# Palm-sized folding camera quadcopter with gamepad remote

**Who and why**
- Beginners want a small camera drone to fly at home and carry in a jacket pocket. Today's cheap ones are either too big to carry or have unprotected blades.

**Volume and cost**
- 200,000 sets a year.
- Factory cost of a set, with cells: 12 US dollars at most.

**The craft**
- In flight: within 150 × 150 × 45 mm.
- Folded: within 100 × 75 × 40 mm, loose accessories apart.
- Mass: 50 g at most.
- Supply: 3.7 V, 18 W at full throttle.
- Hover: 0.09 h (about 5.4 minutes) on a charge.
- Lift: at least 1.25 times its weight, even on a nearly empty cell.
- Camera: 720p, live to a phone.
- Walls and furniture must meet something that doesn't spin before they meet a blade, from any side.
- A blocked rotor must not damage the craft.
- The user changes the flight cell without tools.

**The remote**
- Held like a game controller, within 135 × 105 × 50 mm.
- Two thumbs control climb, turn, pitch and roll. Eleven further commands have a key each.
- Runs on AAA cells (IEC R03).
- Its battery cover opens only with a screwdriver, and the fastener can't get lost.
- Range: 30 m in the 2.4 GHz band.

**The set**
- Craft and remote with all cells: 180 g at most.
- Used dry, indoors or in calm air outdoors.

**Open**
- Layout, drive, materials, processes and suppliers.

The designer's answer:

## What has to be lifted

I budget 44 to 46 g for the craft. Lift of 1.25 times 46 g is 57.5 g, or about 14 g a rotor, on a nearly empty cell. The supply gives 18 W / 3.7 V = 4.9 A for everything.

A bigger propeller saves power, but the pocket limits it. Folding, blade size and guards are therefore one problem.

## Big blades in a small pocket

| Choice | Alternative | Why it loses |
|---|---|---|
| Four arms that swing to the flanks | Fixed arms | Two rotors side by side in 75 mm can't exceed 37.5 mm. Ideal hover power goes as 1/diameter, so it is 45/37.5 = 1.2 times that of 45 mm blades, and the discs would cover the body |
| Guards that pull off | Fixed guards | Folded, a rim would reach about 52 mm from the middle line; 37.5 is allowed |
| Brushed coreless motors, direct drive | Brushless motors | Each needs a three-phase controller instead of one transistor and a diode; the cost aim decides |
| | Geared brushed motors | A gear pair and an extra shaft with bearings on every arm |
| Three AAA cells | Two | 3.0 V when new leaves nothing above the 3.0 V regulator |

The hinges stand at x ±20.5, y ±28.2. Each rotor is 16 mm out, 25° off the cross axis, which puts the rotors on a 70 mm square. A swing of 110° brings a rotor to x 21.9, y 12.3, with its pod about 1.5 mm from the flank.

The blades turn at z 30, just above the canopy's edge. Raising them would cost height.

## Lift from one small cell

Each motor is 7 × 16 mm, 1.2 Ω, 50,000 rpm unloaded. At full throttle the cell and leads drop 4.7 A × 0.08 Ω = 0.4 V, which leaves 3.3 V. I estimate 27,600 rpm and 16.5 g a rotor, still to be tested. The propeller then needs 0.66 N·mm. The motor is rated at 0.7 and gives 1.5 with all four stalled. On a full cell I estimate 80 g in all. That takes 0.66 × 80/66 = 0.8 N·mm, above the rating until the cell's voltage settles. The controller must therefore cap the throttle on a full cell; that cap isn't set yet.

The motor's own bushes carry the propeller. At that thrust the arm is bent by 0.2 N × 16 mm = 3.2 N·mm. Even the floor of the beam's channel alone, 5.8 × 1.15 mm, would see only 2.5 MPa. Handling sizes the arm, not flight.

The cell is a 300 mAh pouch rated 30C, so 9 A. Full throttle takes 4 × 1.1 A for the motors and 0.3 A for the electronics, 4.7 A in all. With all four rotors blocked on a full cell, the current is 4.2 V / (0.3 + 0.08) Ω = 11 A. That is within the cell's and plug's burst ratings. A shunt lets the controller cut the motors.

## A hinge that lets wires through

The axis is vertical, so thrust doesn't turn the hinge. In free flight only the motor's torque does, about 2.3 N·mm with one rotor blocked on a full cell. A springy tab on the frame drops into a notch in the arm's root and holds about 16 N·mm, an estimate to be tested.

The root turns on a 4 mm post with 0.2 mm of play. The post has a lower and an upper half, centred by a cone and clamped by a screw from below. The joint lies above the motor leads, which pass round the post inside the ear. The ends of the ear's window are the arm's stops.

## Keeping walls off the blades

Each guard has a 260° rim on four 1.8 mm spokes. A 98° rim on two spokes would save 1.5 g on the craft, but let a chair leg in between two rotors. The long rim stops about 5 mm short of the nose. It leaves gaps of 15 mm at the nose and the tail, and 9 mm at the flanks. The guard's split collar snaps over four 0.3 mm barbs on the pod. A flat wall at the nose or the side meets the rims 8 mm before the blades. A table's edge at the height of the blades passes under the rims, and meets the spokes about 1.7 mm before the blades.

## Cell, boards and camera in a 32 mm body

The cell lies on the belly door. Above it is a 1.1 mm gap with a 1.6 mm foam pad, which holds the cell still. The door has a tongue in front and a hairpin latch at the tail, so it opens with a fingernail.

The flight board lies above the bay, just below the power slider. The camera looks out under the beak, held between the lower shell and two fingers of the frame. Foam on a shelf of the frame covers the barometer.

## A remote round two thumb sticks

Bought stick modules stand 73.4 mm apart on one board with eleven push switches. The shells part at the rim of the shoulder keys, so those windows are open notches that need no slides. The cell door has a tongue at one edge and one sunk screw at the other, kept by a push-on washer.

## Pieces and how they are made

At 200,000 sets, and 800,000 of each arm piece, moulds pay for themselves. They ask for draft, even walls and few undercuts.

| Pieces | Material | Process and what it asks |
|---|---|---|
| Lower shell, frame, canopy, cell door | ABS | Injection moulding, walls mostly 1 to 1.3 mm; a slide for the lens window |
| Arms, arm covers, slider | ABS | Injection moulding; snaps formed without slides |
| Guards, propellers | PP | Injection moulding; PP bends where ABS would crack |
| Remote shells, door, insert, caps, keys | ABS | Injection moulding, shells 1.7 mm; slides only for the stick caps |
| Four cell contacts | Stainless spring steel 301 | Stamping from 0.15 mm strip |
| Two boards | FR4 | Etched, placed and soldered |
| Pads | Foam | Die cutting |

Motors, cells, camera, video board, stick modules, switches, the slider's transistor, plugs and screws are bought.

## Leads and plugs

Two 0.5 mm leads run from each motor through its arm to a keyed plug. The cell's socket hangs on a flying lead that runs round a post, so a pull doesn't reach the solder. Each of the two control radios has a 31 mm wire aerial, a quarter wave.

## Building and opening it

1. Camera and video board go into the lower shell.
2. Arms with motors drop on their posts. The leads are laid in full view, then the covers snap on.
3. The flight board is screwed down and plugged in.
4. Frame and canopy, already joined, close the body with four hinge screws.
5. Cell, door, propellers and guards follow.

The remote is built face down: keys, board, then the rear shell. Four screws open the craft's body, and four the remote's.

## Check against the brief

- **Volume:** not shown. Moulding, stamping and bought parts suit 200,000 sets a year, but cavities, cycle times and suppliers' capacity must be worked out.
- **Size in flight:** met, 131 × 131 × 35 mm of 150 × 150 × 45.
- **Folded:** met, 82 × 65 × 33 mm of 100 × 75 × 40, with the blades parked up to 20° off their arms. The guards must come off and the blades be turned by hand first.
- **Mass:** to be weighed on samples. I estimate 44 to 46 g of 50 for the craft and 165 to 167 g of 180 for the set.
- **Power:** to be measured. At the nominal 3.7 V I estimate 4.7 A × 3.7 V = 17.4 W of 18; a full cell gives more, so the throttle's cap must hold that to 18 W too.
- **Hover:** to be tested. At an estimated 2.7 A, 0.09 h takes 0.24 Ah of 0.3.
- **Lift:** to be tested. I estimate 61 g at 3.5 V, less 0.9 g for the slider's transistor and about 1.3 g for the two rear spokes in each rotor's downwash. That leaves 58.8 g, 1.28 times 46 g. It carries 58.8 / 1.25 = 47 g, so stiffer spokes may add 1 g at most; the test needs guards and transistor fitted.
- **Camera:** the module gives 720p; the live link is to be tested.
- **Walls and furniture:** met for walls, table edges and chair legs in a light touch, missed for table corners, for narrow things from above or below and in a crash. The rims leave 15 mm between them at most, so only a stick thinner than about 10 mm can still slant in to a blade between two rims. But a table's corner at the height of the blades can pass under a rim, between spokes about 30 mm apart, and reach a blade. From above, so can anything narrower than the rim's 57 mm opening, and from below anything that fits between two spokes. Closing these gaps is still open, and its weight must come out of the same 1 g that the lift leaves for stiffer spokes. The thin spokes fend off a light touch and fold in a crash. Before release they must be stiffer. Crash tests have to find how thick, and the lift test what their weight and drag leave; the model doesn't have these stiffer spokes.
- **Blocked rotor:** to be tested. One stalled motor draws up to 4.2 V / 1.28 Ω = 3.3 A through a 2.5 A plug until the firmware cuts it. The plug and its socket must be replaced by stronger ones, unless their maker allows that surge for the 0.2 s until the cut.
- **Cell change without tools:** met, about 3 N on the latch's tab frees the door, and the cell unplugs by hand.
- **Remote's size:** met, 122 × 95 × 43 mm of 135 × 105 × 50.
- **Controls:** met, two sticks and eleven keys.
- **AAA cells and battery cover:** met, three R03 cells behind one cross-slotted screw, which its washer keeps on the door.
- **Range:** to be tested.
- **Dry use:** met; vents and motors are unsealed.
- **Cost:** not costed. Quotes for moulds, bought parts and assembly must be added up against the 12 dollars a set. Brushed direct drive, single transistors and mostly slide-free moulds serve it.

Two more points remain. The tail blades clear the canopy by only about 1 mm. What the hinge's play and the blades' flutter leave of it is open: it must be worked out and tested, and the canopy's tail lowered if they touch. The power slider's own contact cuts only the logic supply, which would leave it to resistors to hold the motors off. They can't if a motor's transistor fails short: its rotor could then start in the hand or overheat in a pocket. So the four motors' common return runs through one more transistor, which opens when the slider cuts the logic supply. It drops 4.4 A × 0.008 Ω = 0.035 V, which costs about 0.9 g of lift.

design.py (build123d, millimetres) builds the pieces and their assembly, and ends with product, the parts list, where each made piece names the folder of its shop programs. Its other words: bodies: what moves as one, the first standing still; joins: how the copies of a body hold; joints: a tree, each at 0 in the pose drawn; after: joints that move first; holds_by: the pair that keeps a setting, or hand, or load; loose: taken away before the rest moves; flexible: thin and springy; stops: copies that meet at the end of a range; followers: pushed along until they touch; cables: drawn only; order: each copy with the way it comes from, and how far; show: about six seconds of the product at work; beside: lies by the product; limbs: a latch, tab or flap that bends as part of its piece; yearly: how many are made in a year; spec: the ratings, loads, sizes and flows of such a product; turn: leaves its place by turning; aside: pushed off its place meanwhile; drives: what moves each axis; balances: it walks, flies, swims or balances. Part 1 of 3:

FILE: design.py
"""Palm-sized folding camera quadcopter with its gamepad remote. The beak with the lens points to +y."""

import math
from functools import cache

from build123d import *


# ---------------------------------------------------------------- axes
HINGE_X, HINGE_Y = 20.5, 28.2
ARM_LENGTH = 16  # hinge to rotor
ARM_OPEN = 25  # degrees from the cross axis
FOLD = 110  # degrees toward the flank
# corner: side in x, side in y, turn of the blade, way of turning seen from above
CORNERS = {"nose left": (-1, 1, 80, -1), "nose right": (1, 1, 116, 1), "tail left": (-1, -1, 136, 1), "tail right": (1, -1, 58, -1)}

# ---------------------------------------------------------------- body
WALL, THIN, DRAFT, LEAST_DRAFT = 1, 0.9, 1, 0.6
BELLY_Z, SPLIT_Z, BELLY_R = 8.5, 21.4, 2.5
FLANK = [(15.7, -15), (15.9, -4), (15.9, 7), (15.6, 18), (14.9, 26.5), (13.9, 32.5), (12, 37.3), (8.2, 40.7), (3.8, 43.5), (0, 44.6)]
HULL_PLAN = ((0, -37), (5.2, -36.6), (9.3, -35.3), (12.2, -33), (14, -29.8), (15.1, -25.5), *FLANK)
CANOPY_PLAN = ((0, -32.8), (4.6, -32.5), (8.6, -31.7), (12, -29.8), (14.2, -27), (15.3, -22.5), *FLANK)
HULL_TAPER = 4  # degrees, the flanks lean in toward the belly
CHIN_FROM, CHIN_BACK = 20, 4  # the chin falls back under the beak
SEAM_Y, SEAM_Z, SEAM_R = -14, 27.7, 320  # the canopy's edge is an arc in side view
CROWN = [(-33, 4), (-25, 4.8), (-11, 5.8), (7, 5.6), (23, 6), (37, 7.2), (45, 7.8)]  # y, rise of the dome
CROWN_Y, CROWN_FOOT = 5, 0.5  # the dome's middle, and its start below the seam
CROWN_FULL, BEAK_FULL, BEAK_WIDTH = 2.4, 3.9, 8  # the dome is fuller along the ridge that runs out to the beak
CANOPY_WALL = 1.3
CANOPY_SCREWS = [(0, -28), (0, 28)]
BAND_Y, BAND_IN, BAND_EDGE, BAND_Z, BAND_SLOPE = -14, 17.8, 23, 25.5, 27  # the sloping tail band is a cone
LAMP_SLOTS = [(20.6, 24), (21.8, 18)]  # radius and angle on the band
LAMP_SLOT = (2.6, 0.8)
VENT_Y, VENT_PITCH, VENT_WIDTH, VENT_Z = 15, 2.5, 1, 23
BELLY_VENTS, BELLY_VENT = [(-8, 22), (8, 22)], (9, 1.2)
GUIDE_Y, GUIDE = (-16, 9), (1, 1.2)  # ribs that line up the shells: thickness and overlap
TIE_WIDTH = 5.6  # the tie and the lug that carry the canopy

# ---------------------------------------------------------------- hinges
EAR_D, NECK_WIDTH, NECK_LENGTH = 12.2, 9.6, 10
NECK_BLEND, EAR_ROUND = 3, 0.4
EAR_BOTTOM, EAR_SILL, EAR_TOP = 11.5, 14.4, 23.6
DECK_Z = EAR_TOP - WALL
POST_D, POST_JOINT, PLAY = 4, 20.1, 0.2  # the post's halves meet above the motor's leads
SPIGOT = (3, 2.2, 1)  # the cone that centres them: root, tip and length
SEAT_D, SEAT_Z, HEAD_D, HEAD_Z = 5.6, 13.7, 3.1, 12.9  # thrust seat and screw recess
CAM_R, CAM_BOTTOM, CAM_TOP, CAM_LEAD_IN = 4.7, 12.8, 14, 1.2
DETENT, DETENT_FLANK, TAB_PRELOAD = 0.35, 35, 0.2  # the tab is drawn free, so far into its notch; an arm breaks out at about 16 N mm
TAB_WIDTH, TAB_NOSE, TAB_BOTTOM, TAB_ROOT_R = 3.4, 0.5, 13.2, 0.3  # detent spring
SCREW_D, PILOT_D, CLEAR_D, BOSS_D = 1.4, 1.1, 1.6, 3.2  # thread-forming screws
HINGE_SCREW, SHORT_SCREW = 9, 4

# ---------------------------------------------------------------- arms
ROOT_R, ROOT_BOTTOM, ROOT_TOP = 3.95, SEAT_Z + 0.05, 17.9
BEAM_WIDTH, BEAM_WALL, BEAM_BOTTOM, ARM_TOP, LID_TOP = 5.8, 1.15, 15.3, 19.9, 21.2
POD_R, POD_DRAFT = 4.5, 0.6
POD_CONE = [(4.1, 8.2), (3.1, 5.3), (1.7, 2.9)]  # radius and height of the taper under the motor
FOOT_D, FOOT_HEIGHT = 2.2, 2.2
LEAD_WAY, LEAD_DEPTH, LEAD_BOTTOM = 1.4, 0.8, 7.4  # groove for the motor's leads
CAGE_SILL, CAGE_POST, CAGE_EYE, CAGE_ROOF = 23.4, 2.6, 2.9, 1.1
MOTOR_D, MOTOR_LENGTH, MOTOR_TOP = 7, 16, 26  # coreless motor 7 x 16
SHAFT_D, SHAFT_OUT, MOTOR_NOSE = 0.8, 5, 2.5
MOTOR_FIT, SHAFT_FIT = 0.2, 0.1  # interference of the crush ribs, on the diameters
CRUSH_RIB, MOTOR_GRIP = 0.4, 7.5  # width and length of the pod's V-shaped ribs
CRUSH_PIP = 0.7  # height of the pips under the can, which flatten under one that is up to 0.5 longer

# ---------------------------------------------------------------- propellers and guards
PROP_D, HUB_D, HUB_BOTTOM, HUB_TOP, HUB_EYE = 45, 3.8, 27.5, 32.3, 0.6
BLADE_Z, BLADE_THICK = 30, 0.85
BLADE_CAMBER = 14  # radius of the airfoil's middle line
FOIL_NOSE, FOIL_TAIL, FOIL_LAND = 0.12, 0.78, 0.35  # parts of the chord where the round nose ends and the taper starts; the trailing edge
BLADE_PLAN = [(1, 1.3), (4, 2.2), (8, 3.1), (13, 3.6), (17, 3.4), (20, 2.6), (21.7, 1.6), (PROP_D / 2, 0.6)]  # radius, half width
BLADE_PITCH = [(0.5, 33), (6.5, 25), (12.5, 17), (18.5, 13), (24.5, 11)]  # radius, degrees
COLLAR_D, COLLAR_BOTTOM, COLLAR_TOP, COLLAR_GAP, COLLAR_GRIP = 11.8, 12.8, 15.7, BEAM_WIDTH + 0.2, 0.1
POD_BARB, POD_BARB_FACE, GUARD_OFF = 0.3, 55, 40  # the collar snaps over four barbs on the pod, and is pulled off downward with about 20 N
POD_LANDS = [(35, 35), (105, 25), (-70, 35), (-130, 25)]  # the lands that it grips above the barbs: first angle and span
LATCH_WIDTH, LATCH_BOTTOM, LATCH_BAR, LUG_WIDTH, BARB = 4.9, COLLAR_TOP, 1.15, 2.2, 0.55
LATCH_SLIT, LATCH_PLAY = 0.8, 0.05  # a slit frees the latch from the cage's ring
SPOKE_D, SPOKE_ANGLES = 1.8, (34, 100)  # to each side of the guard's middle
SPOKE_PATH = [(4.6, 14.3), (14, 16.3), (21.5, 18.8), (25.6, 22.6), (27.8, 27.8), (29.2, 33.4)]  # radius, height
RIM_IN, RIM_Z, RIM_D, RIM_ANGLE = 28.6, 33.8, 2, 130  # the rim runs so far to each side, and ends about 5 mm short of the nose

# ---------------------------------------------------------------- inside the body
BAY_HALF, BAY_TAIL, BAY_NOSE, BAY_ROOF = 10.7, -28.3, 5.5, 16.8
DOOR_WALL, DOOR_END, DOOR_LIP, DOOR_GAP = 1.2, 14, 12.4, 0.15
CLIP_WIDTH, CLIP_THICK, CLIP_GAP = 9, 1.1, 1.1  # the door's hairpin latch; about 3 N on its tab frees it
CLIP_Y, CLIP_BEND_Z, CLIP_TAB_Z = -30.15, 18.7, 7.3  # the middle of its bend, and the end of its tab
CLIP_BARB, NAIL_LIP = 0.7, (4, 0.8)  # the barbs' hold on the ledge; width and reach of the lip between them
LEDGE_Y, LEDGE_Z, LEDGE_DEPTH = -32.75, 11, 0.9  # the shell's ledge for the barbs
DOOR_STOP_X, DOOR_STOP_Y, DOOR_STOP_TOP = 6, -34.3, 14  # two lugs inside the tail wall keep the door from sliding aft
TONGUE_WIDTH, TONGUE_REACH = 8, 2.2
CELL_SIZE, CELL_Y, CELL_TAPE = (20, 31.5, 6), -10, 4.5  # pouch cell 602030
CELL_PLAY, CELL_RAMP = 1, 0.6  # room at each end of the cell, and the lead-in of the stops there
FLOOR_Z = BELLY_Z + WALL
CELL_Z = BELLY_Z + DOOR_WALL  # the cell lies on the door, and squeezes the pad above it by a third
PAD_SIZE, SENSOR_FOAM = (12, 12, 1.6), (6, 6, 3)
BOARD_SIZE, BOARD_Z = (25, 42, 0.8), 21.9
BOARD_TOP = BOARD_Z + BOARD_SIZE[2]
BOARD_SCREWS, BOARD_RESTS = [(-9.7, 2), (9.7, 2)], [(-4, -19.5), (4, -19.5)]
LEAD_POST, LEAD_POST_D = (3, 2), 2.4  # the flying lead runs round it, so that a pull doesn't reach the solder
BAROMETER_AT, SHELF_HALF = (-8.5, -6), 3.3  # the frame's shelf holds the foam on the sensor
AERIAL_AT, AERIAL_LENGTH, AERIAL_HOLE = (1.4, -19), 31, 0.6  # a quarter wave of wire at 2.44 GHz
LAMP_FINGER, LAMP_FINGER_WIDTH = ((5, -19), (7.2, -32.8)), 3.2  # two fingers of the board carry the lamps under the band's slots
MOTOR_SOCKET_X, MOTOR_SOCKET_Y = 8.8, 15.5
CELL_LEAD_AT, VIDEO_SOCKET_AT = (-1, 9.5), (0, 15.5)
CELL_SOCKET_AT = (-9, 9.3)  # the cell's socket hangs on a flying lead, and is tucked in ahead of the cell
# sockets: pitch, pin, hole, width, height, length along the plug, and how far the plug stands out
SMALL_PLUG, CELL_PLUG = (1.25, 0.3, 0.5, 4.3, 3.4, 4.2, 1.5), (2, 0.5, 0.8, 5.9, 4.5, 8, 4.5)
SOCKET_AHEAD = 0.7  # a right-angle socket's body starts this far ahead of its pins
CAMERA_SIDE, CAMERA_BACK, CAMERA_DEPTH, CAMERA_Z, LENS_D, LENS_FRONT = 8, 33.3, 4.5, 16, 6, 42
CAMERA_PLAY = 0.2  # between the camera's body and the stops ahead of it
VIDEO_SIZE, VIDEO_Y, FLEX_SOCKET = (20, 15, 0.8), 24.5, (10, 2.6, 1.2)
LEAD_D, CELL_LEAD_D = 0.5, 1

# ---------------------------------------------------------------- power switch
KNOB, KNOB_Y, KNOB_OUT = 2.4, -8.3, 17.7
SWITCH_SIZE, SWITCH_X, SWITCH_TRAVEL = (8.6, 4.4, 4.5), 9.3, 2  # right-angle slide switch
LEVER_SIZE = (2, 1.5, 2)
CUTOFF_SIZE = (3.3, 3.3, 0.9)  # the transistor that opens the motors' return when the slider is off
SWITCH_PINS, SWITCH_LEGS, SWITCH_HOLES = (-2, 0, 2), (-4.1, 4.1), (0.9, 1.3)
SWITCH_Y, KNOB_Z = KNOB_Y + SWITCH_TRAVEL / 2, BOARD_TOP + SWITCH_SIZE[1] / 2
SLIDER_X, SLIDER_PLATE, KNOB_PLAY = 13.2, (7.6, 3.6, 1.15), 0.35

# ---------------------------------------------------------------- remote: X across, Y up its face, Z out of the face from the seam
PAD_AT, PAD_LEAN, PAD_TURN = (4.2, 200.8, 37.9), 20, -1
PAD_WALL, FACE_Z, BACK_Z = 1.7, 10, -13
# the outline at the seam, each point with the one where the curved edge meets the flat face
PAD_PLAN = [((0, -20.5), (0, -16)), ((10, -20.5), (10, -16)), ((19, -20.5), (18, -15.8)), ((24.5, -21.8), (25, -15)), ((31.5, -27.8), (33, -14.5)), ((39.5, -34.6), (40, -17)),
            ((46, -38.9), (44.5, -20.5)), ((51.5, -39.8), (47.5, -23)), ((56.3, -36.7), (50, -22.5)), ((59.6, -29.5), (52, -19)), ((61, -17.5), (53.5, -11)), ((60.5, -1.5), (54.5, 0)),
            ((58, 14.5), (53.8, 14)), ((54.3, 28), (50.8, 27)), ((51.6, 36.6), (48.4, 35.6)), ((49.8, 40.3), (47.8, 38.9)), ((46.5, 42), (45.3, 40.3)), ((38, 44.4), (37, 42.4)),
            ((28.5, 47), (27.5, 44)), ((24, 46.7), (23.5, 44)), ((19, 46), (19, 43.6)), ((10, 46), (10, 43.6)), ((0, 46), (0, 43.6))]
SPINE = [[(14.3, 55.6, 0), (20.3, 46, 0), (11.5, 24, 0)], [(14.1, 55.2, 5.5), (19.7, 46, 5.5), (10.2, 24, 9.5)], [(13.7, 54.5, 13), (11.9, 46, 12.4), (7.4, 24, 10.9)]]
SPINE_BACK = -8
VALLEY = [(11.2, 25.5, 10.1), (21.2, 51, 4.8), (29, 51, 10.1)]  # facet beside the spine: tip, floor, crest
GRIP_FACET = [(37.3, -13.6, 10.1), (58, -31, 10.1), (0, -16, 10.1), (32, -36, 2.5)]  # apex, end of the crease, middle, floor
SHIELD_PLAN, SHIELD_Z = ((0, -10.4), (4, -9), (6, -5), (7.4, 1.5), (9.4, 11), (9.4, 19), (7.4, 25), (4, 27), (0, 27.3)), 10.8
STICK_X, STICK_Y, STICK_TILT = 36.7, 16.2, 25
BEZEL_R, BEZEL_TOP, DISH_R, GATE, GATE_R = 17.2, 13.7, 20, 20.6, 6.5
DOME_R, DOME_REACH, STEM_D, THUMB_D, THUMB_Z, THUMB_RIBS = 12.3, 80, 6, 16, 22.5, 20
KEY_D, KEY_TOP, KEY_ORBIT, KEY_ANGLES = 5.6, 11.4, 22.1, (170, 199, 228, 257)
KEY_BED, KEY_BED_DEPTH, KEY_BED_BANK, KEY_BED_ARC = 10.4, 0.6, 1.2, (163, 101)  # a scoop with sloping banks; its first angle and its span
POWER_D, POWER_Y, POWER_TOP = 13.3, 12, 12.4
KEY_PLAY, KEY_TRAVEL, KEY_BRIM, KEY_FLANGE = 0.25, 0.25, 1, 1.2
SHOULDER_AT, SHOULDER_ANGLE, SHOULDER_SIZE, SHOULDER_OUT, SHOULDER_FLANGE = (38, 44.4), 15.5, (17, 4.4), 1.7, 1.3
INSERT_SIZE, INSERT_DEPTH, INSERT_Y = (25, 4.2), 2.1, 53.3
# inside the remote
PAD_BOARD_TOP, PAD_BOARD_THICK = -2.3, 1.6
PAD_BOARD_PLAN = [(44, -12), (49, -7), (49, 27), (45.5, 37.5), (27, 42.6), (20, 40)]
PAD_BOARD_SCREWS = [(x * side, y) for x, y in ((10, -8), (20, 32)) for side in (-1, 1)]
PAD_SCREWS = [(x * side, y) for x, y in ((49, -24), (7, 48.4)) for side in (-1, 1)]
BIG_SCREW, BIG_PILOT, BIG_CLEAR, BIG_BOSS, BIG_HEAD = (2.2, 6.5), 1.75, 2.5, 4.8, 4.8
TACT_BODY, TACT_HEIGHT, TACT_BUTTON, TACT_PINS = (6, 6, 3.5), 9, 3.5, (6.5, 4.5)  # tactile switch 6 x 6 x 9
SIDE_TACT_WIDTH, SIDE_TACT_AXIS, SIDE_TACT_OUT = 7.5, 4, 1.3  # right-angle tactile switch, PTS645V pattern
SIDE_TACT_ROWS = [(4.5, 2.6, 1), (7, 5.1, 1.3)]  # its pins and its bracket's legs: pitch, distance behind its face, hole
GIMBAL, GIMBAL_PIVOT, GIMBAL_LEVER = (13, 13, 10.5), 6.5, (4, 3, 11.5)  # thumb stick module
GIMBAL_WELL, YOKE, LEVER_FIT = 9, (8.6, 6.4, 3), 0.2
CAP_GRIP = 4  # the cap's hub on the lever; it clears the module with the stick in a corner
GIMBAL_LEGS, POT_OUT, POT_PITCH = (12.6, 10), 8.5, 2.5
AAA_D, AAA_LENGTH, AAA_PITCH, AAA_Y, AAA_Z = 10.3, 44.3, 10.9, 9, -13.3  # IEC R03 cells
TRAY_HALF, TRAY_FLOOR, TRAY_WALL = (24.2, 16.7), -8, 1.5
HUMP_HALF, HUMP_Z, LID_THICK = (30, 25.5), -20.4, 1.5
LID_SCREW, LID_EAR, LID_SINK = 20.6, 5.6, 2  # the door's ear steps down, so that the screw's head lies below its face
LID_TONGUE = (10, 2.4, 1.2)  # width, reach and thickness of the tongue at its other edge
RETAINER, RETAINER_WELL = (4, 0.2), 0.8  # a push-on washer keeps the screw on the door
STRIP, STRIP_BEND, STRIP_RISE = 0.15, 0.6, 0.55  # cell contacts: thickness, inner radius, and room over the wall
CONTACT_WIDTH, CONTACT_Z, CONTACT_LEAF, CONTACT_ANGLE = 7, -18.1, 6.6, 17.5
CONTACT_PRESET, HEEL_PRESET = 12, 6  # degrees that each leaf and each tail is formed further than it sits: about 2 N on the shortest cell
HEEL_GAP, HEEL_Z, HEEL_TOE = 3.2, 7, (0.3, 1.2)  # the tail's heel bears on a rib behind the wall, so that the contact can't rock; its toe leads it in
HEEL_RIB = (3.5, 1.3, 1)  # that rib's depth and thickness, and its reach past the heel
CONTACT_PLAY, LEAF_TRAVEL = 0.15, 0.3  # between the ribs beside each contact; to the wedge behind each leaf, which stops it before it sets
CATCH, CATCH_LENGTH = 0.5, 2.9  # a step on each end wall, behind which the contacts snap
SUPPLY_AT, PAD_AERIAL_AT = (39.5, -8), (-1.4, 35.5)  # the cells' socket under the board; the aerial's hole

UP = (Align.CENTER, Align.CENTER, Align.MIN)
DOWN = (Align.CENTER, Align.CENTER, Align.MAX)


# ================================================================ shapes that several pieces share
def slope(degrees):
    return math.tan(math.radians(degrees))


def polar(radius, degrees):
    return radius * math.cos(math.radians(degrees)), radius * math.sin(math.radians(degrees))


def both_sides(half):
    return [*half, *((-p[0], *p[1:]) for p in half[::-1] if p[0])]


def block(x0, x1, y0, y1, z0, z1):
    return Solid.make_box(abs(x1 - x0), abs(y1 - y0), abs(z1 - z0), Plane((min(x0, x1), min(y0, y1), min(z0, z1))))


def ring_of(points):
    return Wire.make_polygon([Vector(*p) for p in points])


def rib(x0, x1, y0, y1, root, tip, draft=LEAST_DRAFT):
    """A block that narrows from its root to its tip."""
    (x0, x1), (y0, y1), lean = sorted((x0, x1)), sorted((y0, y1)), abs(tip - root) * slope(draft)
    return Solid.make_loft([ring_of([(x0 + d, y0 + d, z), (x1 - d, y0 + d, z), (x1 - d, y1 - d, z), (x0 + d, y1 - d, z)]) for d, z in ((0, root), (lean, tip))], True)


def peg(d, root, tip, at=(0, 0), draft=LEAST_DRAFT):
    """A round boss or core pin, d across at its root."""
    plane, length = Plane((*at, root), z_dir=(0, 0, math.copysign(1, tip - root))), abs(tip - root)
    return Solid.make_cone(d / 2, d / 2 - length * slope(draft), length, plane) if draft else Solid.make_cylinder(d / 2, length, plane)


def turned(profile, angle=360):
    """A solid of revolution about Z from its corners (radius, height)."""
    return Solid.revolve(Face(ring_of([(r, 0, z) for r, z in profile])), angle, Axis.Z)


def loop(points, span=6):
    """A smooth closed curve through the points, in edges of span points each."""
    steps = list(range(len(points) + 1))
    whole = Edge.make_spline([Vector(*p) for p in points], periodic=True, parameters=steps).geom_adaptor()
    spots, ways = [Vector(whole.Value(s)) for s in steps], [Vector(whole.DN(s, 1)) for s in steps]
    return Wire([Edge.make_spline(spots[k : k + span + 1], [ways[k], ways[k + span]], parameters=steps[k : k + span + 1], scale=False) for k in range(0, len(points), span)])


@cache
def plan_points(half, inset=0, count=48):
    """Evenly spaced points on a smooth outline, symmetric about Y, moved inward by inset."""
    curve = Edge.make_spline([Vector(x, y) for x, y in both_sides(half)], periodic=True)
    spots = [(curve.position_at(k / count), curve.tangent_at(k / count)) for k in range(count)]
    return [(p.X - inset * t.Y, p.Y + inset * t.X) for p, t in spots]


def faired(table, x):
    """The value at x on a smooth curve through the rows of a table."""
    weights = [math.prod((x - b) / (a - b) for b, _ in table if b != a) for a, _ in table]
    return sum(w * value for w, (_, value) in zip(weights, table))


def hinge_place(sx, sy):
    """The hinge's axis, with X along the open arm."""
    return Pos(sx * HINGE_X, sy * HINGE_Y) * Rot(0, 0, math.degrees(math.atan2(sy * slope(ARM_OPEN), sx)))


def at_corners(shape):
    """A shape drawn at the right nose hinge, mirrored to all four."""
    right = shape.moved(hinge_place(1, 1))
    pair = [right, right.mirror(Plane.XZ)]
    return [*pair, *(s.mirror(Plane.YZ) for s in pair)]


def seam_height(y):
    return SEAM_Z - SEAM_R + math.sqrt(SEAM_R**2 - (y - SEAM_Y) ** 2)


def under_seam(reach=55):
    arc = Edge.make_three_point_arc(*[(-40, y, seam_height(y)) for y in (-reach, 0, reach)])
    sides = Wire.make_polygon([arc @ 1, (-40, reach, 0), (-40, -reach, 0), arc @ 0], close=False)
    return Solid.extrude(Face(Wire([arc, *sides.edges()])), (80, 0, 0))


@cache
def dome(wall=0):
    """The canopy's skin, or the room inside it."""
    rings = []
    for size in (1, 0.99, 0.955, 0.89, 0.8, 0.68, 0.54, 0.4, 0.26, 0.13):
        ring = []
        for x, y in plan_points(CANOPY_PLAN, wall):
            full = CROWN_FULL + (BEAK_FULL - CROWN_FULL) * math.exp(-((x / BEAK_WIDTH) ** 2)) * (y > 0)
            x, y = x * size, CROWN_Y + (y - CROWN_Y) * size
            ring.append((x, y, seam_height(y) - CROWN_FOOT + (faired(CROWN, y) - wall) * (1 - size**full) ** (1 / full)))
        rings.append(loop(ring))
    top = Vertex(0, CROWN_Y, seam_height(CROWN_Y) - CROWN_FOOT + faired(CROWN, CROWN_Y) - wall)
    foot = loop([(x, y, BELLY_Z) for x, y in plan_points(CANOPY_PLAN, wall)])
    return Solid(Shell([*Shell.make_loft([*rings, top]).faces(), *Shell.make_loft([foot, rings[0]], True).faces(), Face(foot)])).fix()


def hull_ring(z, inset):
    return loop([(x, y, z) for x, y in plan_points(HULL_PLAN, inset)])


@cache
def tub(wall=0):
    """The lower shell's skin, or the room inside it."""
    bottom, top, rings = BELLY_Z + wall, SPLIT_Z + wall, []
    for z in (bottom, top):
        back = CHIN_BACK * (SPLIT_Z - z + wall / 2) / (SPLIT_Z - BELLY_Z)
        spots = plan_points(HULL_PLAN, wall + (SPLIT_Z - z) * slope(HULL_TAPER))
        rings.append(loop([(x, y - back * (max(y - CHIN_FROM, 0) / (HULL_PLAN[-1][1] - CHIN_FROM)) ** 2, z) for x, y in spots]))
    solid = Solid.make_loft(rings, True)
    return solid.fillet(BELLY_R - wall, solid.faces().sort_by(Axis.Z)[0].edges())


def ear(wall, root, tip):
    """A round ear on its neck, or the room inside it."""
    half = NECK_WIDTH / 2 - wall
    solid = peg(EAR_D - 2 * wall, root, tip).fuse(rib(-NECK_LENGTH, 0, -half, half, root, tip))
    if wall:
        return solid
    solid = solid.fillet(NECK_BLEND, [e for e in solid.edges().group_by(Axis.Z)[1] if -EAR_D / 2 < e.center().X < 0])
    return solid.fillet(EAR_ROUND, [e for e in solid.edges().group_by(Axis.Z)[-1] if e.center().X > 1 - NECK_LENGTH]) if tip > root else solid


def arm_window():
    """The room that the beam sweeps in the lower ear; its ends are the stops."""
    half, reach, rings = BEAM_WIDTH / 2, EAR_D * 0.7, []
    for z, grow in ((EAR_SILL, -0.06), (SPLIT_Z + 1, 0.04)):
        side, (cos, sin) = half + grow, polar(1, -FOLD)
        folded = [(x * cos + side * sin, x * sin - side * cos) for x in (reach, 2)]
        rings.append(ring_of([(x, y, z) for x, y in [(2, side), (reach, side), polar(reach * 1.2, -FOLD / 2), *folded]]))
    return Solid.make_loft(rings, True)


def hull_half(y, inset):
    """Half the hull's width at y."""
    side = sorted(plan_points(HULL_PLAN, inset)[:25], key=lambda p: p[1])
    (x0, y0), (x1, y1) = next((a, b) for a, b in zip(side, side[1:]) if b[1] > y)
    return x0 + (x1 - x0) * (y - y0) / (y1 - y0)


def band_height(radius):
    return BAND_Z + (BAND_EDGE - radius) * slope(BAND_SLOPE)


def tail_sector(profile):
    return turned(profile, 130).moved(Pos(0, BAND_Y) * Rot(0, 0, -155))


def lamp_slots():
    length, width = LAMP_SLOT
    return [block(radius - width / 2, radius + width / 2, -length / 2, length / 2, BAND_Z - 1, SEAM_Z + 1).moved(Pos(0, BAND_Y) * Rot(0, 0, side * angle - 90)) for radius, angle in LAMP_SLOTS for side in (-1, 1)]


def knob_window(z0, z1, less=0):
    half = (KNOB + SWITCH_TRAVEL) / 2 + KNOB_PLAY - less
    return rib(SLIDER_X, KNOB_OUT, SWITCH_Y - half, SWITCH_Y + half, z0, z1)


def pod_radius(z):
    return POD_R - (ARM_TOP - z) * slope(POD_DRAFT)


def land_radius(z):
    """The lands on the pod narrow upward, so that the core forms them and their barbs."""
    return POD_R + 0.02 + (ARM_TOP - z) * slope(POD_DRAFT)


def blade_height(hand, r, y):
    """The blade's twisted, cambered middle surface; hand 1 lifts when it turns anticlockwise."""
    return BLADE_Z + hand * y * slope(faired(BLADE_PITCH, r)) - y**2 / (2 * BLADE_CAMBER)


# ================================================================ the craft's mouldings
def make_canopy():
    with BuildPart() as canopy:
        add(dome())
        add(dome(CANOPY_WALL), mode=Mode.SUBTRACT)
        add(under_seam(), mode=Mode.SUBTRACT)
        for x, y in CANOPY_SCREWS:  # bosses that stand in the frame's tie and lug
            roof = seam_height(y) + 6
            add(peg(BOSS_D + 0.2, roof, EAR_TOP, (x, y)) & dome(CANOPY_WALL / 2))
            add(peg(PILOT_D + 0.04, EAR_TOP, roof, (x, y)) & dome(CANOPY_WALL - 0.05), mode=Mode.SUBTRACT)
    return canopy.part


def make_frame():
    top, lean = SEAM_Z + 1, (SEAM_Z + 1 - SPLIT_Z) * slope(DRAFT)
    skin = Solid.make_loft([hull_ring(SPLIT_Z, 0), hull_ring(top, lean)], True)
    room = Solid.make_loft([hull_ring(SPLIT_Z - 1, WALL + 0.1), hull_ring(DECK_Z, WALL + 0.15), hull_ring(top + 1, WALL + 0.15 - lean)], True)
    outer, inner, (_, tail), (_, nose) = BAND_EDGE + 2, BAND_IN, *CANOPY_SCREWS
    band = tail_sector([(inner, band_height(inner) - 1.2), (outer, band_height(outer) - 1.2), (outer, top + 2), (inner, top + 2)])
    with BuildPart() as frame:
        add(skin)
        add(at_corners(ear(0, SPLIT_Z, EAR_TOP)))
        add(room - band, mode=Mode.SUBTRACT)
        add(at_corners(ear(THIN + 0.05, SPLIT_Z, DECK_Z)), mode=Mode.SUBTRACT)
        # sloping tail band with four lamp slots
        add(tail_sector([(inner - 1, band_height(inner - 1)), (outer, band_height(outer)), (outer, top + 1), (inner - 1, top + 1)]), mode=Mode.SUBTRACT)
        add(under_seam(), mode=Mode.INTERSECT)
        add(lamp_slots(), mode=Mode.SUBTRACT)
        # three vents in each flank, and the slider's window
        add([rib(side * 13, side * 18, y - VENT_WIDTH / 2, y + VENT_WIDTH / 2, top, VENT_Z) for side in (-1, 1) for y in (VENT_Y - VENT_PITCH, VENT_Y, VENT_Y + VENT_PITCH)], mode=Mode.SUBTRACT)
        add(knob_window(SPLIT_Z - 1, KNOB_Z + KNOB / 2 + KNOB_PLAY), mode=Mode.SUBTRACT)
        # a lug under the band and a tie between the nose ears carry the canopy's screws
        half, web = TIE_WIDTH / 2, BAND_Y - BAND_IN
        with BuildSketch(Plane.YZ):
            Polygon((web - 0.8, DECK_Z), (tail + half, DECK_Z), (tail + half, EAR_TOP), (web + 0.3, EAR_TOP), (web + 0.2, band_height(BAND_IN) - 1.1), (web - 0.9, band_height(BAND_IN) - 1.1), align=None)
        extrude(amount=half, both=True)
        with BuildSketch(Plane.XY.offset(DECK_Z)):
            Polygon(*both_sides([(hull_half(y, WALL / 2), y) for y in (nose - half, nose, nose + half)]), align=None)
            with Locations((0, CAMERA_BACK)):
                Rectangle(4, 2 * (CAMERA_BACK - nose - half))
        extrude(amount=WALL)
        add([peg(BOSS_D + 2, EAR_TOP, EAR_TOP + 0.6, at) for at in CANOPY_SCREWS])
        add([hole for at in CANOPY_SCREWS for hole in (peg(BOSS_D + 0.25, EAR_TOP + 0.6, EAR_TOP, at), peg(CLEAR_D, DECK_Z, EAR_TOP, at, 0))], mode=Mode.SUBTRACT)
        # a finger behind the camera and one on top keep its lens in the window
        add([rib(-2, 2, CAMERA_BACK - WALL, CAMERA_BACK, DECK_Z, CAMERA_Z + 2), rib(-0.5, 0.5, CAMERA_BACK - 0.5, CAMERA_BACK + 2.5, DECK_Z, CAMERA_Z + CAMERA_SIDE / 2 + 0.05)])
        # shelf over the barometer, on a pad of the left wall
        (x, y), under = BAROMETER_AT, BOARD_TOP + SENSOR_FOAM[2]
        flank = -hull_half(y, 0)
        add([block(flank + WALL / 2, x + SHELF_HALF, y - SHELF_HALF, y + SHELF_HALF, under, under + THIN), rib(flank + WALL / 2, flank + WALL + 0.3, y - SHELF_HALF, y + SHELF_HALF, under, DECK_Z - 0.3)])
        # upper halves of the hinge posts with their cones, and the detent springs
        post, (root, tip, length) = POST_D / 2, SPIGOT
        add(at_corners(turned([(PILOT_D / 2, DECK_Z), (post, DECK_Z), (post - 0.03, POST_JOINT + 0.3), (post - 0.3, POST_JOINT), (root / 2, POST_JOINT), (tip / 2, POST_JOINT - length), (PILOT_D / 2, POST_JOINT - length)])))
        add(at_corners(detent_tab()))
    return frame.part


def detent_tab():
    rings, rise = [], DETENT + 0.05
    for z, grow, cut in ((TAB_BOTTOM, 0, 0.25), (TAB_BOTTOM + 0.3, 0, 0), (DECK_Z, (DECK_Z - TAB_BOTTOM - 0.3) * slope(LEAST_DRAFT), 0)):
        nose, half, flat = DETENT + TAB_PRELOAD - CAM_R + grow, TAB_WIDTH / 2 + grow, (TAB_NOSE + grow) / 2
        side = [(nose - rise - THIN - 2 * grow, half), (nose - rise, half), (nose - rise, flat + rise / slope(DETENT_FLANK)), (nose - cut, flat)]
        rings.append(ring_of([(x, y, z) for x, y in (*side, *((x, -y) for x, y in side[::-1]))]))
    root, rim = rings[-1].bounding_box(), TAB_ROOT_R + 0.05  # the root is rounded into a pad that lies within the deck
    tab = Solid.make_loft(rings, True).fuse(block(root.min.X - rim, root.max.X + rim, root.min.Y - rim, root.max.Y + rim, DECK_Z, DECK_Z + WALL / 2))
    return tab.fillet(TAB_ROOT_R, tab.faces().filter_by(Plane.XY).sort_by(Axis.Z)[1].inner_wires()[0].edges())


def door_room(gap=0, top=DOOR_LIP):
    return rib(-BAY_HALF + gap, BAY_HALF - gap, HULL_PLAN[0][1] - 2, DOOR_END - gap, BELLY_Z - 0.1, top - gap)


def make_lower_shell():
    floor, roof, wide = BELLY_Z + WALL, BAY_ROOF + THIN, BAY_HALF + WALL
    with BuildPart() as shell:
        add(tub())
        add(at_corners(ear(0, SPLIT_Z, EAR_BOTTOM)))
        add(tub(WALL), mode=Mode.SUBTRACT)
        add(at_corners(ear(THIN + 0.05, SPLIT_Z + 0.1, EAR_BOTTOM + WALL)), mode=Mode.SUBTRACT)
        add(at_corners(arm_window()), mode=Mode.SUBTRACT)
        # lower halves of the hinge posts, with seats for the frame's cones, screwed from below
        seat, post, (root, tip, length) = SEAT_D / 2, POST_D / 2, SPIGOT
        add(at_corners(turned([(0, EAR_BOTTOM + 0.5), (seat + 0.06, EAR_BOTTOM + 0.5), (seat, SEAT_Z), (post, SEAT_Z), (post - 0.06, POST_JOINT - 0.2), (post - 0.2, POST_JOINT),
                               (root / 2 + 0.05, POST_JOINT), (tip / 2, POST_JOINT - length - 0.1), (0, POST_JOINT - length - 0.1)])))
        add(at_corners(peg(HEAD_D, EAR_BOTTOM, HEAD_Z).fuse(peg(CLEAR_D + 0.1, POST_JOINT, EAR_BOTTOM))), mode=Mode.SUBTRACT)
        # cell bay, open to the belly, with a ramped stop for each end of the cell
        add(rib(-wide, wide, BAY_TAIL, BAY_NOSE, floor - 0.3, roof) - door_room(top=BAY_ROOF))
        add(door_room(), mode=Mode.SUBTRACT)
        cell_tail, cell_top = CELL_Y - CELL_SIZE[1] / 2, CELL_Z + CELL_SIZE[2]
        with BuildSketch(Plane.YZ):
            for end, way, depth in ((cell_tail, -1, 2.5), (cell_tail + CELL_SIZE[1] - CELL_TAPE, 1, 2.1)):
                corners = [(0, BAY_ROOF), (0, cell_top), (CELL_RAMP, BAY_ROOF - depth), (CELL_RAMP + 0.7, BAY_ROOF - depth), (CELL_RAMP + 0.75, BAY_ROOF)]
                Polygon(*[(end + way * (CELL_PLAY + y), z) for y, z in corners[::way]], align=None)
        extrude(amount=4, both=True)
        # ledge for the door's latch, hung from the tail wall
        back = LEDGE_Y - LEDGE_DEPTH
        with BuildSketch(Plane.YZ):
            Polygon((LEDGE_Y, LEDGE_Z), (back, LEDGE_Z), (back - 0.05, DOOR_LIP + WALL), (back - 2.1, DOOR_LIP + WALL), (back - 2.1, DOOR_LIP), (back - WALL, DOOR_LIP),
                    (back - WALL + 0.05, LEDGE_Z - WALL), (LEDGE_Y - 0.3, LEDGE_Z - WALL), (LEDGE_Y, LEDGE_Z - WALL + 0.3), align=None)
        extrude(amount=CLIP_WIDTH / 2, both=True)
        add([block(side * (BAY_HALF - 1.5), side * wide, DOOR_END - 3, DOOR_END - 0.5, floor, CELL_Z + THIN) - door_room(top=CELL_Z) for side in (-1, 1)])
        # posts for the flight board
        add([peg(BOSS_D, roof, BOARD_Z, at) for at in BOARD_SCREWS] + [peg(1.6, roof, BOARD_Z, at) for at in BOARD_RESTS] + [peg(LEAD_POST_D, roof, BOARD_Z, LEAD_POST)])
        add([peg(PILOT_D + 0.04, BOARD_Z, roof + 0.1, at) for at in BOARD_SCREWS], mode=Mode.SUBTRACT)
        # two ribs place the video board
        add([rib(side * (VIDEO_SIZE[0] / 2 + 0.15), side * (VIDEO_SIZE[0] / 2 + 0.15 + WALL), VIDEO_Y - 2.5, VIDEO_Y + 2.5, floor - 0.3, floor + 3) for side in (-1, 1)])
        # camera cradle, a stop on the chin at each side of the lens, and the lens window
        half = CAMERA_SIDE / 2 + 0.1
        add([rib(side * half, side * (half + WALL), CAMERA_BACK, CAMERA_BACK + 3.5, floor - 0.3, CAMERA_Z) for side in (-1, 1)])
        add(rib(-half - 0.5, half + 0.5, CAMERA_BACK + 1.3, CAMERA_BACK + 1.3 + THIN, floor - 0.3, CAMERA_Z - CAMERA_SIDE / 2))
        stop, beside = CAMERA_BACK + CAMERA_DEPTH + CAMERA_PLAY, LENS_D / 2 + 0.25
        add([rib(side * beside, side * (beside + WALL), stop, HULL_PLAN[-1][1], floor - 0.3, CAMERA_Z - 1) & tub(WALL / 2) for side in (-1, 1)])
        add(lens_window(), mode=Mode.SUBTRACT)
        with BuildSketch(Plane.XY.offset(BELLY_Z)):
            with Locations(*BELLY_VENTS):
                SlotOverall(*BELLY_VENT, rotation=90)
        extrude(amount=WALL, mode=Mode.SUBTRACT)
        # guides for the frame, and the sill of the slider's window
        for y in GUIDE_Y:
            inside = hull_half(y, WALL + 0.2)
            for side in (-1, 1):
                add(rib(side * (inside - 1.2), side * (inside + 0.6), y - GUIDE[0] / 2, y + GUIDE[0] / 2, floor - 0.3, SPLIT_Z) & tub(WALL / 2))
                add(rib(side * (inside - 1.1), side * inside, y - 0.39, y + 0.39, SPLIT_Z, SPLIT_Z + GUIDE[1]))
        sill = Solid.make_loft([hull_ring(SPLIT_Z, 0.03), hull_ring(KNOB_Z, 0.1)], True) - Solid.make_loft([hull_ring(SPLIT_Z - 1, WALL), hull_ring(KNOB_Z + 1, WALL - 0.05)], True)
        add(sill & knob_window(SPLIT_Z, KNOB_Z - KNOB / 2 - KNOB_PLAY, 0.1))
    return shell.part


def lens_window():
    return Solid.make_cone(LENS_D / 2 + 0.1, LENS_D / 2 + 0.4, 7, Plane((0, CAMERA_BACK + CAMERA_DEPTH + 1, CAMERA_Z), z_dir=(0, 1, 0)))


def clip_window():
    """The opening in the door's tail, through which the latch's tab hangs."""
    return rib(-CLIP_WIDTH / 2 - 0.4, CLIP_WIDTH / 2 + 0.4, LEDGE_Y - LEDGE_DEPTH - WALL - 0.2, CLIP_Y + CLIP_GAP / 2 + 0.1, BELLY_Z - 0.1, DOOR_LIP)


def clip_room():
    """The room between the latch's legs, as corners (y, z) from the front leg's root over the bend to the tab's end."""
    face = LEDGE_Y + 0.1 + CLIP_THICK
    return [(CLIP_Y + CLIP_GAP / 2 + 0.1, CELL_Z - 0.2), (CLIP_Y + CLIP_GAP / 2, CLIP_BEND_Z), (CLIP_Y - CLIP_GAP / 2, CLIP_BEND_Z), (face, LEDGE_Z), (face - 0.04, CLIP_TAB_Z)]


def make_cell_door():
    floor, face, hold = BELLY_Z + WALL, LEDGE_Y + 0.1, LEDGE_Z + 0.05
    with BuildPart() as door:
        add(tub())
        add(tub(DOOR_WALL), mode=Mode.SUBTRACT)
        add(door_room(DOOR_GAP), mode=Mode.INTERSECT)
        add(clip_window(), mode=Mode.SUBTRACT)
        with BuildSketch(Plane.YZ):  # tongue
            Polygon((DOOR_END - 1.6, floor), (DOOR_END - DOOR_GAP, floor), (DOOR_END - DOOR_GAP, floor + 0.05), (DOOR_END + TONGUE_REACH - 0.3, floor + 0.05), (DOOR_END + TONGUE_REACH, floor + 0.35),
                    (DOOR_END + TONGUE_REACH, floor + 1.25), (DOOR_END - 0.9, floor + 1.25), align=None)
        extrude(amount=TONGUE_WIDTH / 2, both=True)
        # hairpin latch: its outer leg ends in a tab under the belly, which is pressed forward and pulled down
        root, front, back, *leg = clip_room()
        with BuildSketch(Plane.YZ):
            with BuildLine():
                over = [(front[0] + CLIP_THICK, CLIP_BEND_Z), (CLIP_Y, CLIP_BEND_Z + CLIP_GAP / 2 + CLIP_THICK), (back[0] - CLIP_THICK, CLIP_BEND_Z)]
                Polyline(over[0], (root[0] + CLIP_THICK + 0.1, root[1]), root, front)
                ThreePointArc(front, (CLIP_Y, CLIP_BEND_Z + CLIP_GAP / 2), back)
                Polyline(back, *leg, (face + 0.04, CLIP_TAB_Z), (face, LEDGE_Z), over[2])
                ThreePointArc(*over)
            make_face()
        hairpin = extrude(amount=CLIP_WIDTH, both=True, mode=Mode.PRIVATE)
        add(hairpin & rib(-CLIP_WIDTH / 2, CLIP_WIDTH / 2, CLIP_Y - 5, CLIP_Y + 5, hold, SPLIT_Z).fuse(block(-CLIP_WIDTH / 2, CLIP_WIDTH / 2, CLIP_Y - 5, CLIP_Y + 5, CLIP_TAB_Z, hold)))
        with BuildSketch(Plane.YZ.offset(NAIL_LIP[0] / 2), Plane.YZ.offset(-CLIP_WIDTH / 2)):  # two barbs, square below and ramped above
            Polygon((LEDGE_Y - CLIP_BARB, hold), (face + 0.5, hold), (face + 0.5, hold + 2.8), (LEDGE_Y - CLIP_BARB, hold + 0.5), align=None)
        extrude(amount=(CLIP_WIDTH - NAIL_LIP[0]) / 2)
        add(block(-NAIL_LIP[0] / 2, NAIL_LIP[0] / 2, face + 0.5, face - NAIL_LIP[1], CLIP_TAB_Z, CLIP_TAB_Z + THIN))
        for side in (-1, 1):  # stops against sliding aft
            x0, x1 = side * DOOR_STOP_X, side * (DOOR_STOP_X + DOOR_WALL)
            add([rib(x0, x1, DOOR_STOP_Y, DOOR_STOP_Y + 2, floor, DOOR_STOP_TOP), rib(x0, x1, DOOR_STOP_Y - 2, DOOR_STOP_Y + 1, floor, DOOR_LIP - DOOR_GAP) & tub(WALL / 2)])
        with Locations(*[(0, BAY_TAIL + 1 + 2 * k, BELLY_Z) for k in range(4)]):  # thumb grooves
            Box(9, 1, 0.2, mode=Mode.SUBTRACT)
    return door.part


def make_slider():
    """Drawn along Z, the knob upward."""
    deep, wall = SLIDER_X - SWITCH_X - SWITCH_SIZE[2] / 2 - 0.2, SLIDER_PLATE[2]
    with BuildPart() as slider:
        Box(*SLIDER_PLATE, align=UP)
        Box(LEVER_SIZE[0] + 2 * wall, SLIDER_PLATE[1], deep, align=DOWN)
        with BuildSketch(Plane.XY.offset(wall)):
            RectangleRounded(KNOB, KNOB, 0.3)
        extrude(amount=KNOB_OUT - SLIDER_X - wall)
        fillet(slider.faces().sort_by(Axis.Z)[-1].edges(), 0.2)
        with Locations((0, 0, -deep)):  # pocket for the switch's lever; the frame's wall keeps the slider on
            Box(LEVER_SIZE[0] - 0.04, LEVER_SIZE[1] - 0.04, LEVER_SIZE[2] - 0.15, align=UP, mode=Mode.SUBTRACT)
    return slider.part


def make_arm():
    """The hinge at the origin, the pod along X."""
    seat, bore, half, pod = MOTOR_TOP - MOTOR_LENGTH, MOTOR_D / 2 + 0.03, BEAM_WIDTH / 2, Pos(ARM_LENGTH, 0)
    with BuildPart() as arm:
        with BuildSketch(Plane.XZ):  # pod with its pin foot
            with BuildLine():
                Polyline(POD_CONE[-1], (FOOT_D / 2, FOOT_HEIGHT), (FOOT_D / 2 - 0.1, 0.4), (FOOT_D / 2 - 0.4, 0), (0, 0), (0, ARM_TOP), (POD_R, ARM_TOP), (pod_radius(seat), seat))
                Spline((pod_radius(seat), seat), *POD_CONE, tangents=[(-0.02, -1), (-0.65, -0.75)])
            make_face()
        cup = revolve(axis=Axis.Z, mode=Mode.PRIVATE)
        add(cup.moved(pod))
        # four lands for the guard's collar, each over a barb
        crest, shoulder = land_radius(COLLAR_BOTTOM) + POD_BARB, COLLAR_BOTTOM - POD_BARB / slope(POD_BARB_FACE)
        land = [(bore, ARM_TOP), *((land_radius(z), z) for z in (ARM_TOP, COLLAR_BOTTOM)), (crest, shoulder), (crest, shoulder - 0.3), (pod_radius(seat) - 0.1, seat), (bore, seat)]
        add([turned(land, span).moved(pod * Rot(0, 0, start)) for start, span in POD_LANDS])
        add(rib(0, ARM_LENGTH, -half, half, ARM_TOP, BEAM_BOTTOM))
        add(rib(ARM_LENGTH - bore - LEAD_DEPTH - WALL, ARM_LENGTH - 2, -LEAD_WAY / 2 - WALL, LEAD_WAY / 2 + WALL, BEAM_BOTTOM, LEAD_BOTTOM - THIN))
        add(rib(ARM_LENGTH - POD_R - 0.4, ARM_LENGTH - 2, -half + 0.05, half - 0.05, BEAM_BOTTOM, COLLAR_BOTTOM))  # key for the guard's collar
        # root: a cam with three notches under a plain hub; its cone leads the detent's tab on at any angle
        add(peg(2 * ROOT_R, CAM_TOP, ARM_TOP, draft=0.7))
        add(turned([(0, CAM_BOTTOM), (CAM_R, CAM_BOTTOM), (CAM_R, CAM_TOP), (ROOT_R - 0.05, CAM_TOP + CAM_LEAD_IN), (0, CAM_TOP + CAM_LEAD_IN)]))
        with BuildSketch(Plane.XY.offset(CAM_BOTTOM)):
            mouth = TAB_NOSE / 2 + 1 / slope(DETENT_FLANK)
            with PolarLocations(CAM_R - DETENT, 3, 180 - FOLD, 2 * FOLD, endpoint=True):
                Polygon((0, TAB_NOSE / 2), (0, -TAB_NOSE / 2), (1, -mouth), (1, mouth), align=None)
        extrude(amount=CAM_TOP + CAM_LEAD_IN - CAM_BOTTOM, mode=Mode.SUBTRACT)
        add(peg(SEAT_D + 0.5, CAM_BOTTOM, ROOT_BOTTOM), mode=Mode.SUBTRACT)
        add(peg(2 * CAM_R, CAM_TOP, BEAM_BOTTOM, draft=0) & block(0, CAM_R, -half + 0.05, half - 0.05, CAM_TOP, BEAM_BOTTOM))
        pivot = (POST_D + PLAY) / 2
        add(turned([(0, ROOT_BOTTOM), (pivot + 0.3, ROOT_BOTTOM), (pivot, ROOT_BOTTOM + 0.3), (pivot + 0.05, ROOT_TOP), (ROOT_R - 1.15, ROOT_TOP), (ROOT_R - 1.12, ARM_TOP), (0, ARM_TOP)]), mode=Mode.SUBTRACT)
        # the leads' way: groove in the pod, channel in the beam, window at the back of the root
        add(block(-CAM_R, 0.3, -CAM_R, CAM_R, ROOT_TOP, ARM_TOP), mode=Mode.SUBTRACT)
        add(rib(ROOT_R - 0.5, ARM_LENGTH - POD_R, -half + BEAM_WALL, half - BEAM_WALL, ARM_TOP, BEAM_BOTTOM + BEAM_WALL), mode=Mode.SUBTRACT)
        add(rib(0, ROOT_R, -half + BEAM_WALL, half - BEAM_WALL, ARM_TOP, ROOT_TOP), mode=Mode.SUBTRACT)
        add(rib(ARM_LENGTH - bore - LEAD_DEPTH - 0.1, ARM_LENGTH, -LEAD_WAY / 2 - 0.1, LEAD_WAY / 2 + 0.1, ARM_TOP, LEAD_BOTTOM), mode=Mode.SUBTRACT)
        add(rib(ARM_LENGTH - POD_R - 1, ARM_LENGTH, -LEAD_WAY / 2 - 0.1, LEAD_WAY / 2 + 0.1, ARM_TOP, BEAM_BOTTOM + BEAM_WALL), mode=Mode.SUBTRACT)
        # seat for the motor's 7 mm can
        grip, ledge = seat + MOTOR_GRIP, seat - CRUSH_PIP
        room = [(0, ARM_TOP), (bore + 0.15, ARM_TOP), (bore + 0.08, ARM_TOP - 0.4), (bore, seat + 2), (bore, ledge + 0.15), (bore - 0.15, ledge), (bore - 0.55, ledge), (bore - 0.6, 7.8), (2.1, 5.7), (0.9, 3.6), (0, 3.4)]
        add(turned(room).moved(pod), mode=Mode.SUBTRACT)
        with Locations(pod), PolarLocations(bore, 6, 30):  # crush pips
            add(Solid.make_loft([ring_of([(0.1, -w, z), (0.1, w, z), (-reach, w, z), (-reach, -w, z)]) for w, reach, z in ((CRUSH_RIB / 2 + 0.05, 0.5, ledge), (0.05, 0.4, seat))], True))
        with Locations(pod), PolarLocations((MOTOR_D - MOTOR_FIT) / 2, 6, 30):  # crush ribs with a lead-in and no draft; their crests flatten, and spare the pod's wall
            add(Solid.make_loft([ring_of([(x, 0, z), (x + 0.35, -CRUSH_RIB / 2, z), (x + 0.35, CRUSH_RIB / 2, z)]) for x, z in ((0, seat), (0, grip - 1), (0.25, grip))], True))
        with BuildSketch(Plane.XZ):  # lug for the cover's latch
            wall, catch = ARM_LENGTH + POD_R, LATCH_BOTTOM + LATCH_BAR + LATCH_PLAY
            Polygon((wall - 0.6, catch), (wall + BARB, catch), (wall + BARB, catch + 0.5), (wall - 0.2, catch + 2.1), (wall - 0.6, catch + 2.1), align=None)
        extrude(amount=LUG_WIDTH / 2, both=True)
    return arm.part

def latch_window():
    return rib(ARM_LENGTH + POD_R - 0.05, ARM_LENGTH + POD_R + 2, -LUG_WIDTH / 2 - 0.15, LUG_WIDTH / 2 + 0.15, CAGE_SILL, LATCH_BOTTOM + LATCH_BAR)


def motor_room():
    return peg(MOTOR_D + 0.28, ARM_TOP, MOTOR_TOP + 0.05, (ARM_LENGTH, 0))


def make_arm_cover():
    pod, half, cage = (ARM_LENGTH, 0), BEAM_WIDTH / 2, MOTOR_TOP + 0.05
    with BuildPart() as cover:
        with Locations((ARM_LENGTH / 2, 0, ARM_TOP)):
            Box(ARM_LENGTH, BEAM_WIDTH, LID_TOP - ARM_TOP, align=UP)
        fillet(cover.edges().filter_by(Axis.X).group_by(Axis.Z)[-1], 1)
        add(peg(2 * ROOT_R - 0.3, ARM_TOP, DECK_Z - 0.15))
        inside = half - BEAM_WALL - 0.07  # two ribs locate it in the channel, across and against the latch
        add([block(ROOT_R + 0.5, ARM_LENGTH - POD_R - 0.08, side * inside, side * (inside - WALL), ARM_TOP - 0.7, ARM_TOP) for side in (-1, 1)])
        # cage over the motor, with four windows
        cap = peg(2 * POD_R + 0.45, ARM_TOP, cage + CAGE_ROOF, pod)
        add(cap.fillet(0.9, cap.edges().sort_by(Axis.Z)[-1:]))
        with BuildSketch(Plane.XY.offset(CAGE_SILL)):
            with Locations(pod):
                Circle(POD_R + 1)
                Circle(CAGE_EYE / 2 + WALL, mode=Mode.SUBTRACT)
                Rectangle(3 * POD_R, CAGE_POST, mode=Mode.SUBTRACT)
                Rectangle(CAGE_POST, 3 * POD_R, mode=Mode.SUBTRACT)
        extrude(amount=5, taper=-LEAST_DRAFT, mode=Mode.SUBTRACT)
        # latch loop over the pod's lug: between two slits, it springs from the cage's roof
        wall = ARM_LENGTH + POD_R
        add(rib(wall, wall + LATCH_BAR + 0.05, -LATCH_WIDTH / 2, LATCH_WIDTH / 2, ARM_TOP, LATCH_BOTTOM))
        add(rib(wall - 1.2, wall + LATCH_BAR + 0.05, -LATCH_WIDTH / 2, LATCH_WIDTH / 2, ARM_TOP, LID_TOP))
        add([latch_window(), *(rib(ARM_LENGTH + CAGE_POST / 2 + 0.1, wall + 2, side * LATCH_WIDTH / 2, side * (LATCH_WIDTH / 2 + LATCH_SLIT), CAGE_SILL + 0.1, ARM_TOP - 0.1) for side in (-1, 1))], mode=Mode.SUBTRACT)
        add([motor_room(), peg(CAGE_EYE, cage, cage + 2, pod, 0), peg(POST_D + PLAY, ARM_TOP - 1, EAR_TOP, draft=0)], mode=Mode.SUBTRACT)
    return cover.part


def make_guard():
    """About the rotor's axis, X away from the hinge."""
    section = Face(Wire.make_circle(RIM_D / 2, Plane((RIM_IN + RIM_D / 2, 0, RIM_Z), z_dir=(0, 1, 0))))
    rim = Solid.revolve(section, 2 * RIM_ANGLE, Axis.Z)
    rim = rim.fillet(0.5, [e for f in rim.faces().filter_by(GeomType.PLANE) for e in f.edges()])
    path = Edge.make_spline([Vector(r, 0, z) for r, z in SPOKE_PATH])
    spoke = Solid.sweep(Face(Wire.make_circle(SPOKE_D / 2, Plane(path @ 0, x_dir=Vector(0, 1, 0).cross(path % 0), z_dir=path % 0))), Wire([path]))
    with BuildPart() as guard:
        with BuildSketch(Plane.XY.offset(COLLAR_BOTTOM)):
            Circle(COLLAR_D / 2)
            with Locations((-COLLAR_D / 2, 0)):
                Rectangle(COLLAR_D, COLLAR_GAP, mode=Mode.SUBTRACT)
        extrude(amount=COLLAR_TOP - COLLAR_BOTTOM)
        add([spoke.rotate(Axis.Z, side * angle) for angle in SPOKE_ANGLES for side in (-1, 1)])
        add(rim.rotate(Axis.Z, -RIM_ANGLE))
        grip = [(land_radius(z) - COLLAR_GRIP, z) for z in (COLLAR_BOTTOM, COLLAR_TOP - 0.5)]
        add(turned([(0, COLLAR_BOTTOM), *grip, (grip[1][0] + POD_BARB + COLLAR_GRIP, COLLAR_TOP), (0, COLLAR_TOP)]), mode=Mode.SUBTRACT)
    return guard.part


def airfoil(hand, r, half):
    """The blade's section: a round nose, cambered faces, and a taper to a narrow land."""
    def at(chord, skin):
        y = hand * half * (1 - 2 * chord)
        return Vector(r, y, blade_height(hand, r, y) + skin / 2)

    skins = (BLADE_THICK, -BLADE_THICK)
    top, under = (Edge.make_spline([at(chord, skin) for chord in (FOIL_NOSE, (FOIL_NOSE + FOIL_TAIL) / 2, FOIL_TAIL)], parameters=[0, 1, 2]) for skin in skins)
    nose = Edge.make_bezier(top @ 0, *(at(-FOIL_NOSE / 3, skin) for skin in skins), under @ 0)
    tail = Wire.make_polygon([top @ 1, at(1, FOIL_LAND), at(1, -FOIL_LAND), under @ 1], close=False)
    return Wire([nose, top, under, *tail.edges()])


def propeller(hand):
    blade = Solid.make_loft([airfoil(hand, r, half) for r, half in BLADE_PLAN])
    with BuildPart() as prop:
        with Locations((0, 0, HUB_BOTTOM)):
            Cylinder(HUB_D / 2, HUB_TOP - HUB_BOTTOM, align=UP)
        fillet(prop.edges().sort_by(Axis.Z)[-1], 1.3)
        with PolarLocations(0, 2):
            add(blade)
        bore, mouth, end = SHAFT_D / 2 + 0.03, HUB_BOTTOM + 0.3, MOTOR_TOP + SHAFT_OUT  # three flat ribs grip the motor's 0.8 mm shaft
        add(turned([(0, HUB_BOTTOM), (bore + 0.3, HUB_BOTTOM), (bore, mouth), (0, mouth)]), mode=Mode.SUBTRACT)
        flats = [ring_of([(*polar(d, 120 * k), z) for k in range(3)]) for d, z in ((2.1 * bore, mouth), (SHAFT_D - SHAFT_FIT, mouth + 0.4), (SHAFT_D - SHAFT_FIT, end))]
        add([Solid.make_loft(flats, True) & peg(2 * bore, mouth, end, draft=0), peg(HUB_EYE, end, HUB_TOP, draft=0)], mode=Mode.SUBTRACT)
    return prop.part


def make_propeller_a():
    return propeller(-1)


def make_propeller_b():
    return propeller(1)


# ================================================================ the craft's board, foam and bought parts
def socket_places():
    """Where each small socket's pins stand on the flight board; its mouth is toward +Y."""
    places = {name: Pos(sx * MOTOR_SOCKET_X, sy * MOTOR_SOCKET_Y, BOARD_TOP) * Rot(0, 0, 90 - 90 * sy) for name, (sx, sy, *_) in CORNERS.items()}
    return {**places, "video": Pos(*VIDEO_SOCKET_AT, BOARD_TOP)}


def make_flight_board():
    with BuildPart() as board:
        with BuildSketch() as outline:
            RectangleRounded(*BOARD_SIZE[:2], 1.5)
            for side in (-1, 1):
                root, tip = (Vector(side * x, y) for x, y in LAMP_FINGER)
                SlotCenterPoint((root + tip) / 2, tip, LAMP_FINGER_WIDTH)
            fillet([v for v in outline.vertices() if abs(v.Y + BOARD_SIZE[1] / 2) < 0.01 and abs(v.X) < MOTOR_SOCKET_X], 0.8)
            with Locations(*BOARD_SCREWS):
                Circle(CLEAR_D / 2, mode=Mode.SUBTRACT)
            for places, (pitch, _, hole, *_) in (([tuple(p.position)[:2] for p in socket_places().values()], SMALL_PLUG), ([CELL_LEAD_AT], CELL_PLUG)):
                with Locations(*places), GridLocations(pitch, 0, 2, 1):
                    Circle(hole / 2, mode=Mode.SUBTRACT)
            with Locations(AERIAL_AT):
                Circle(AERIAL_HOLE / 2, mode=Mode.SUBTRACT)
            for offsets, hole in zip((SWITCH_PINS, SWITCH_LEGS), SWITCH_HOLES):
                with Locations(*[(SWITCH_X, SWITCH_Y + y) for y in offsets]):
                    Circle(hole / 2, mode=Mode.SUBTRACT)
        extrude(amount=BOARD_SIZE[2])
    return board.part


def foam(width, length, thickness):
    with BuildPart() as pad:
        with BuildSketch():
            RectangleRounded(width, length, 1)
        extrude(amount=thickness)
    return pad.part


def make_foam_pad():
    return foam(*PAD_SIZE)


def make_sensor_foam():
    return foam(*SENSOR_FOAM)
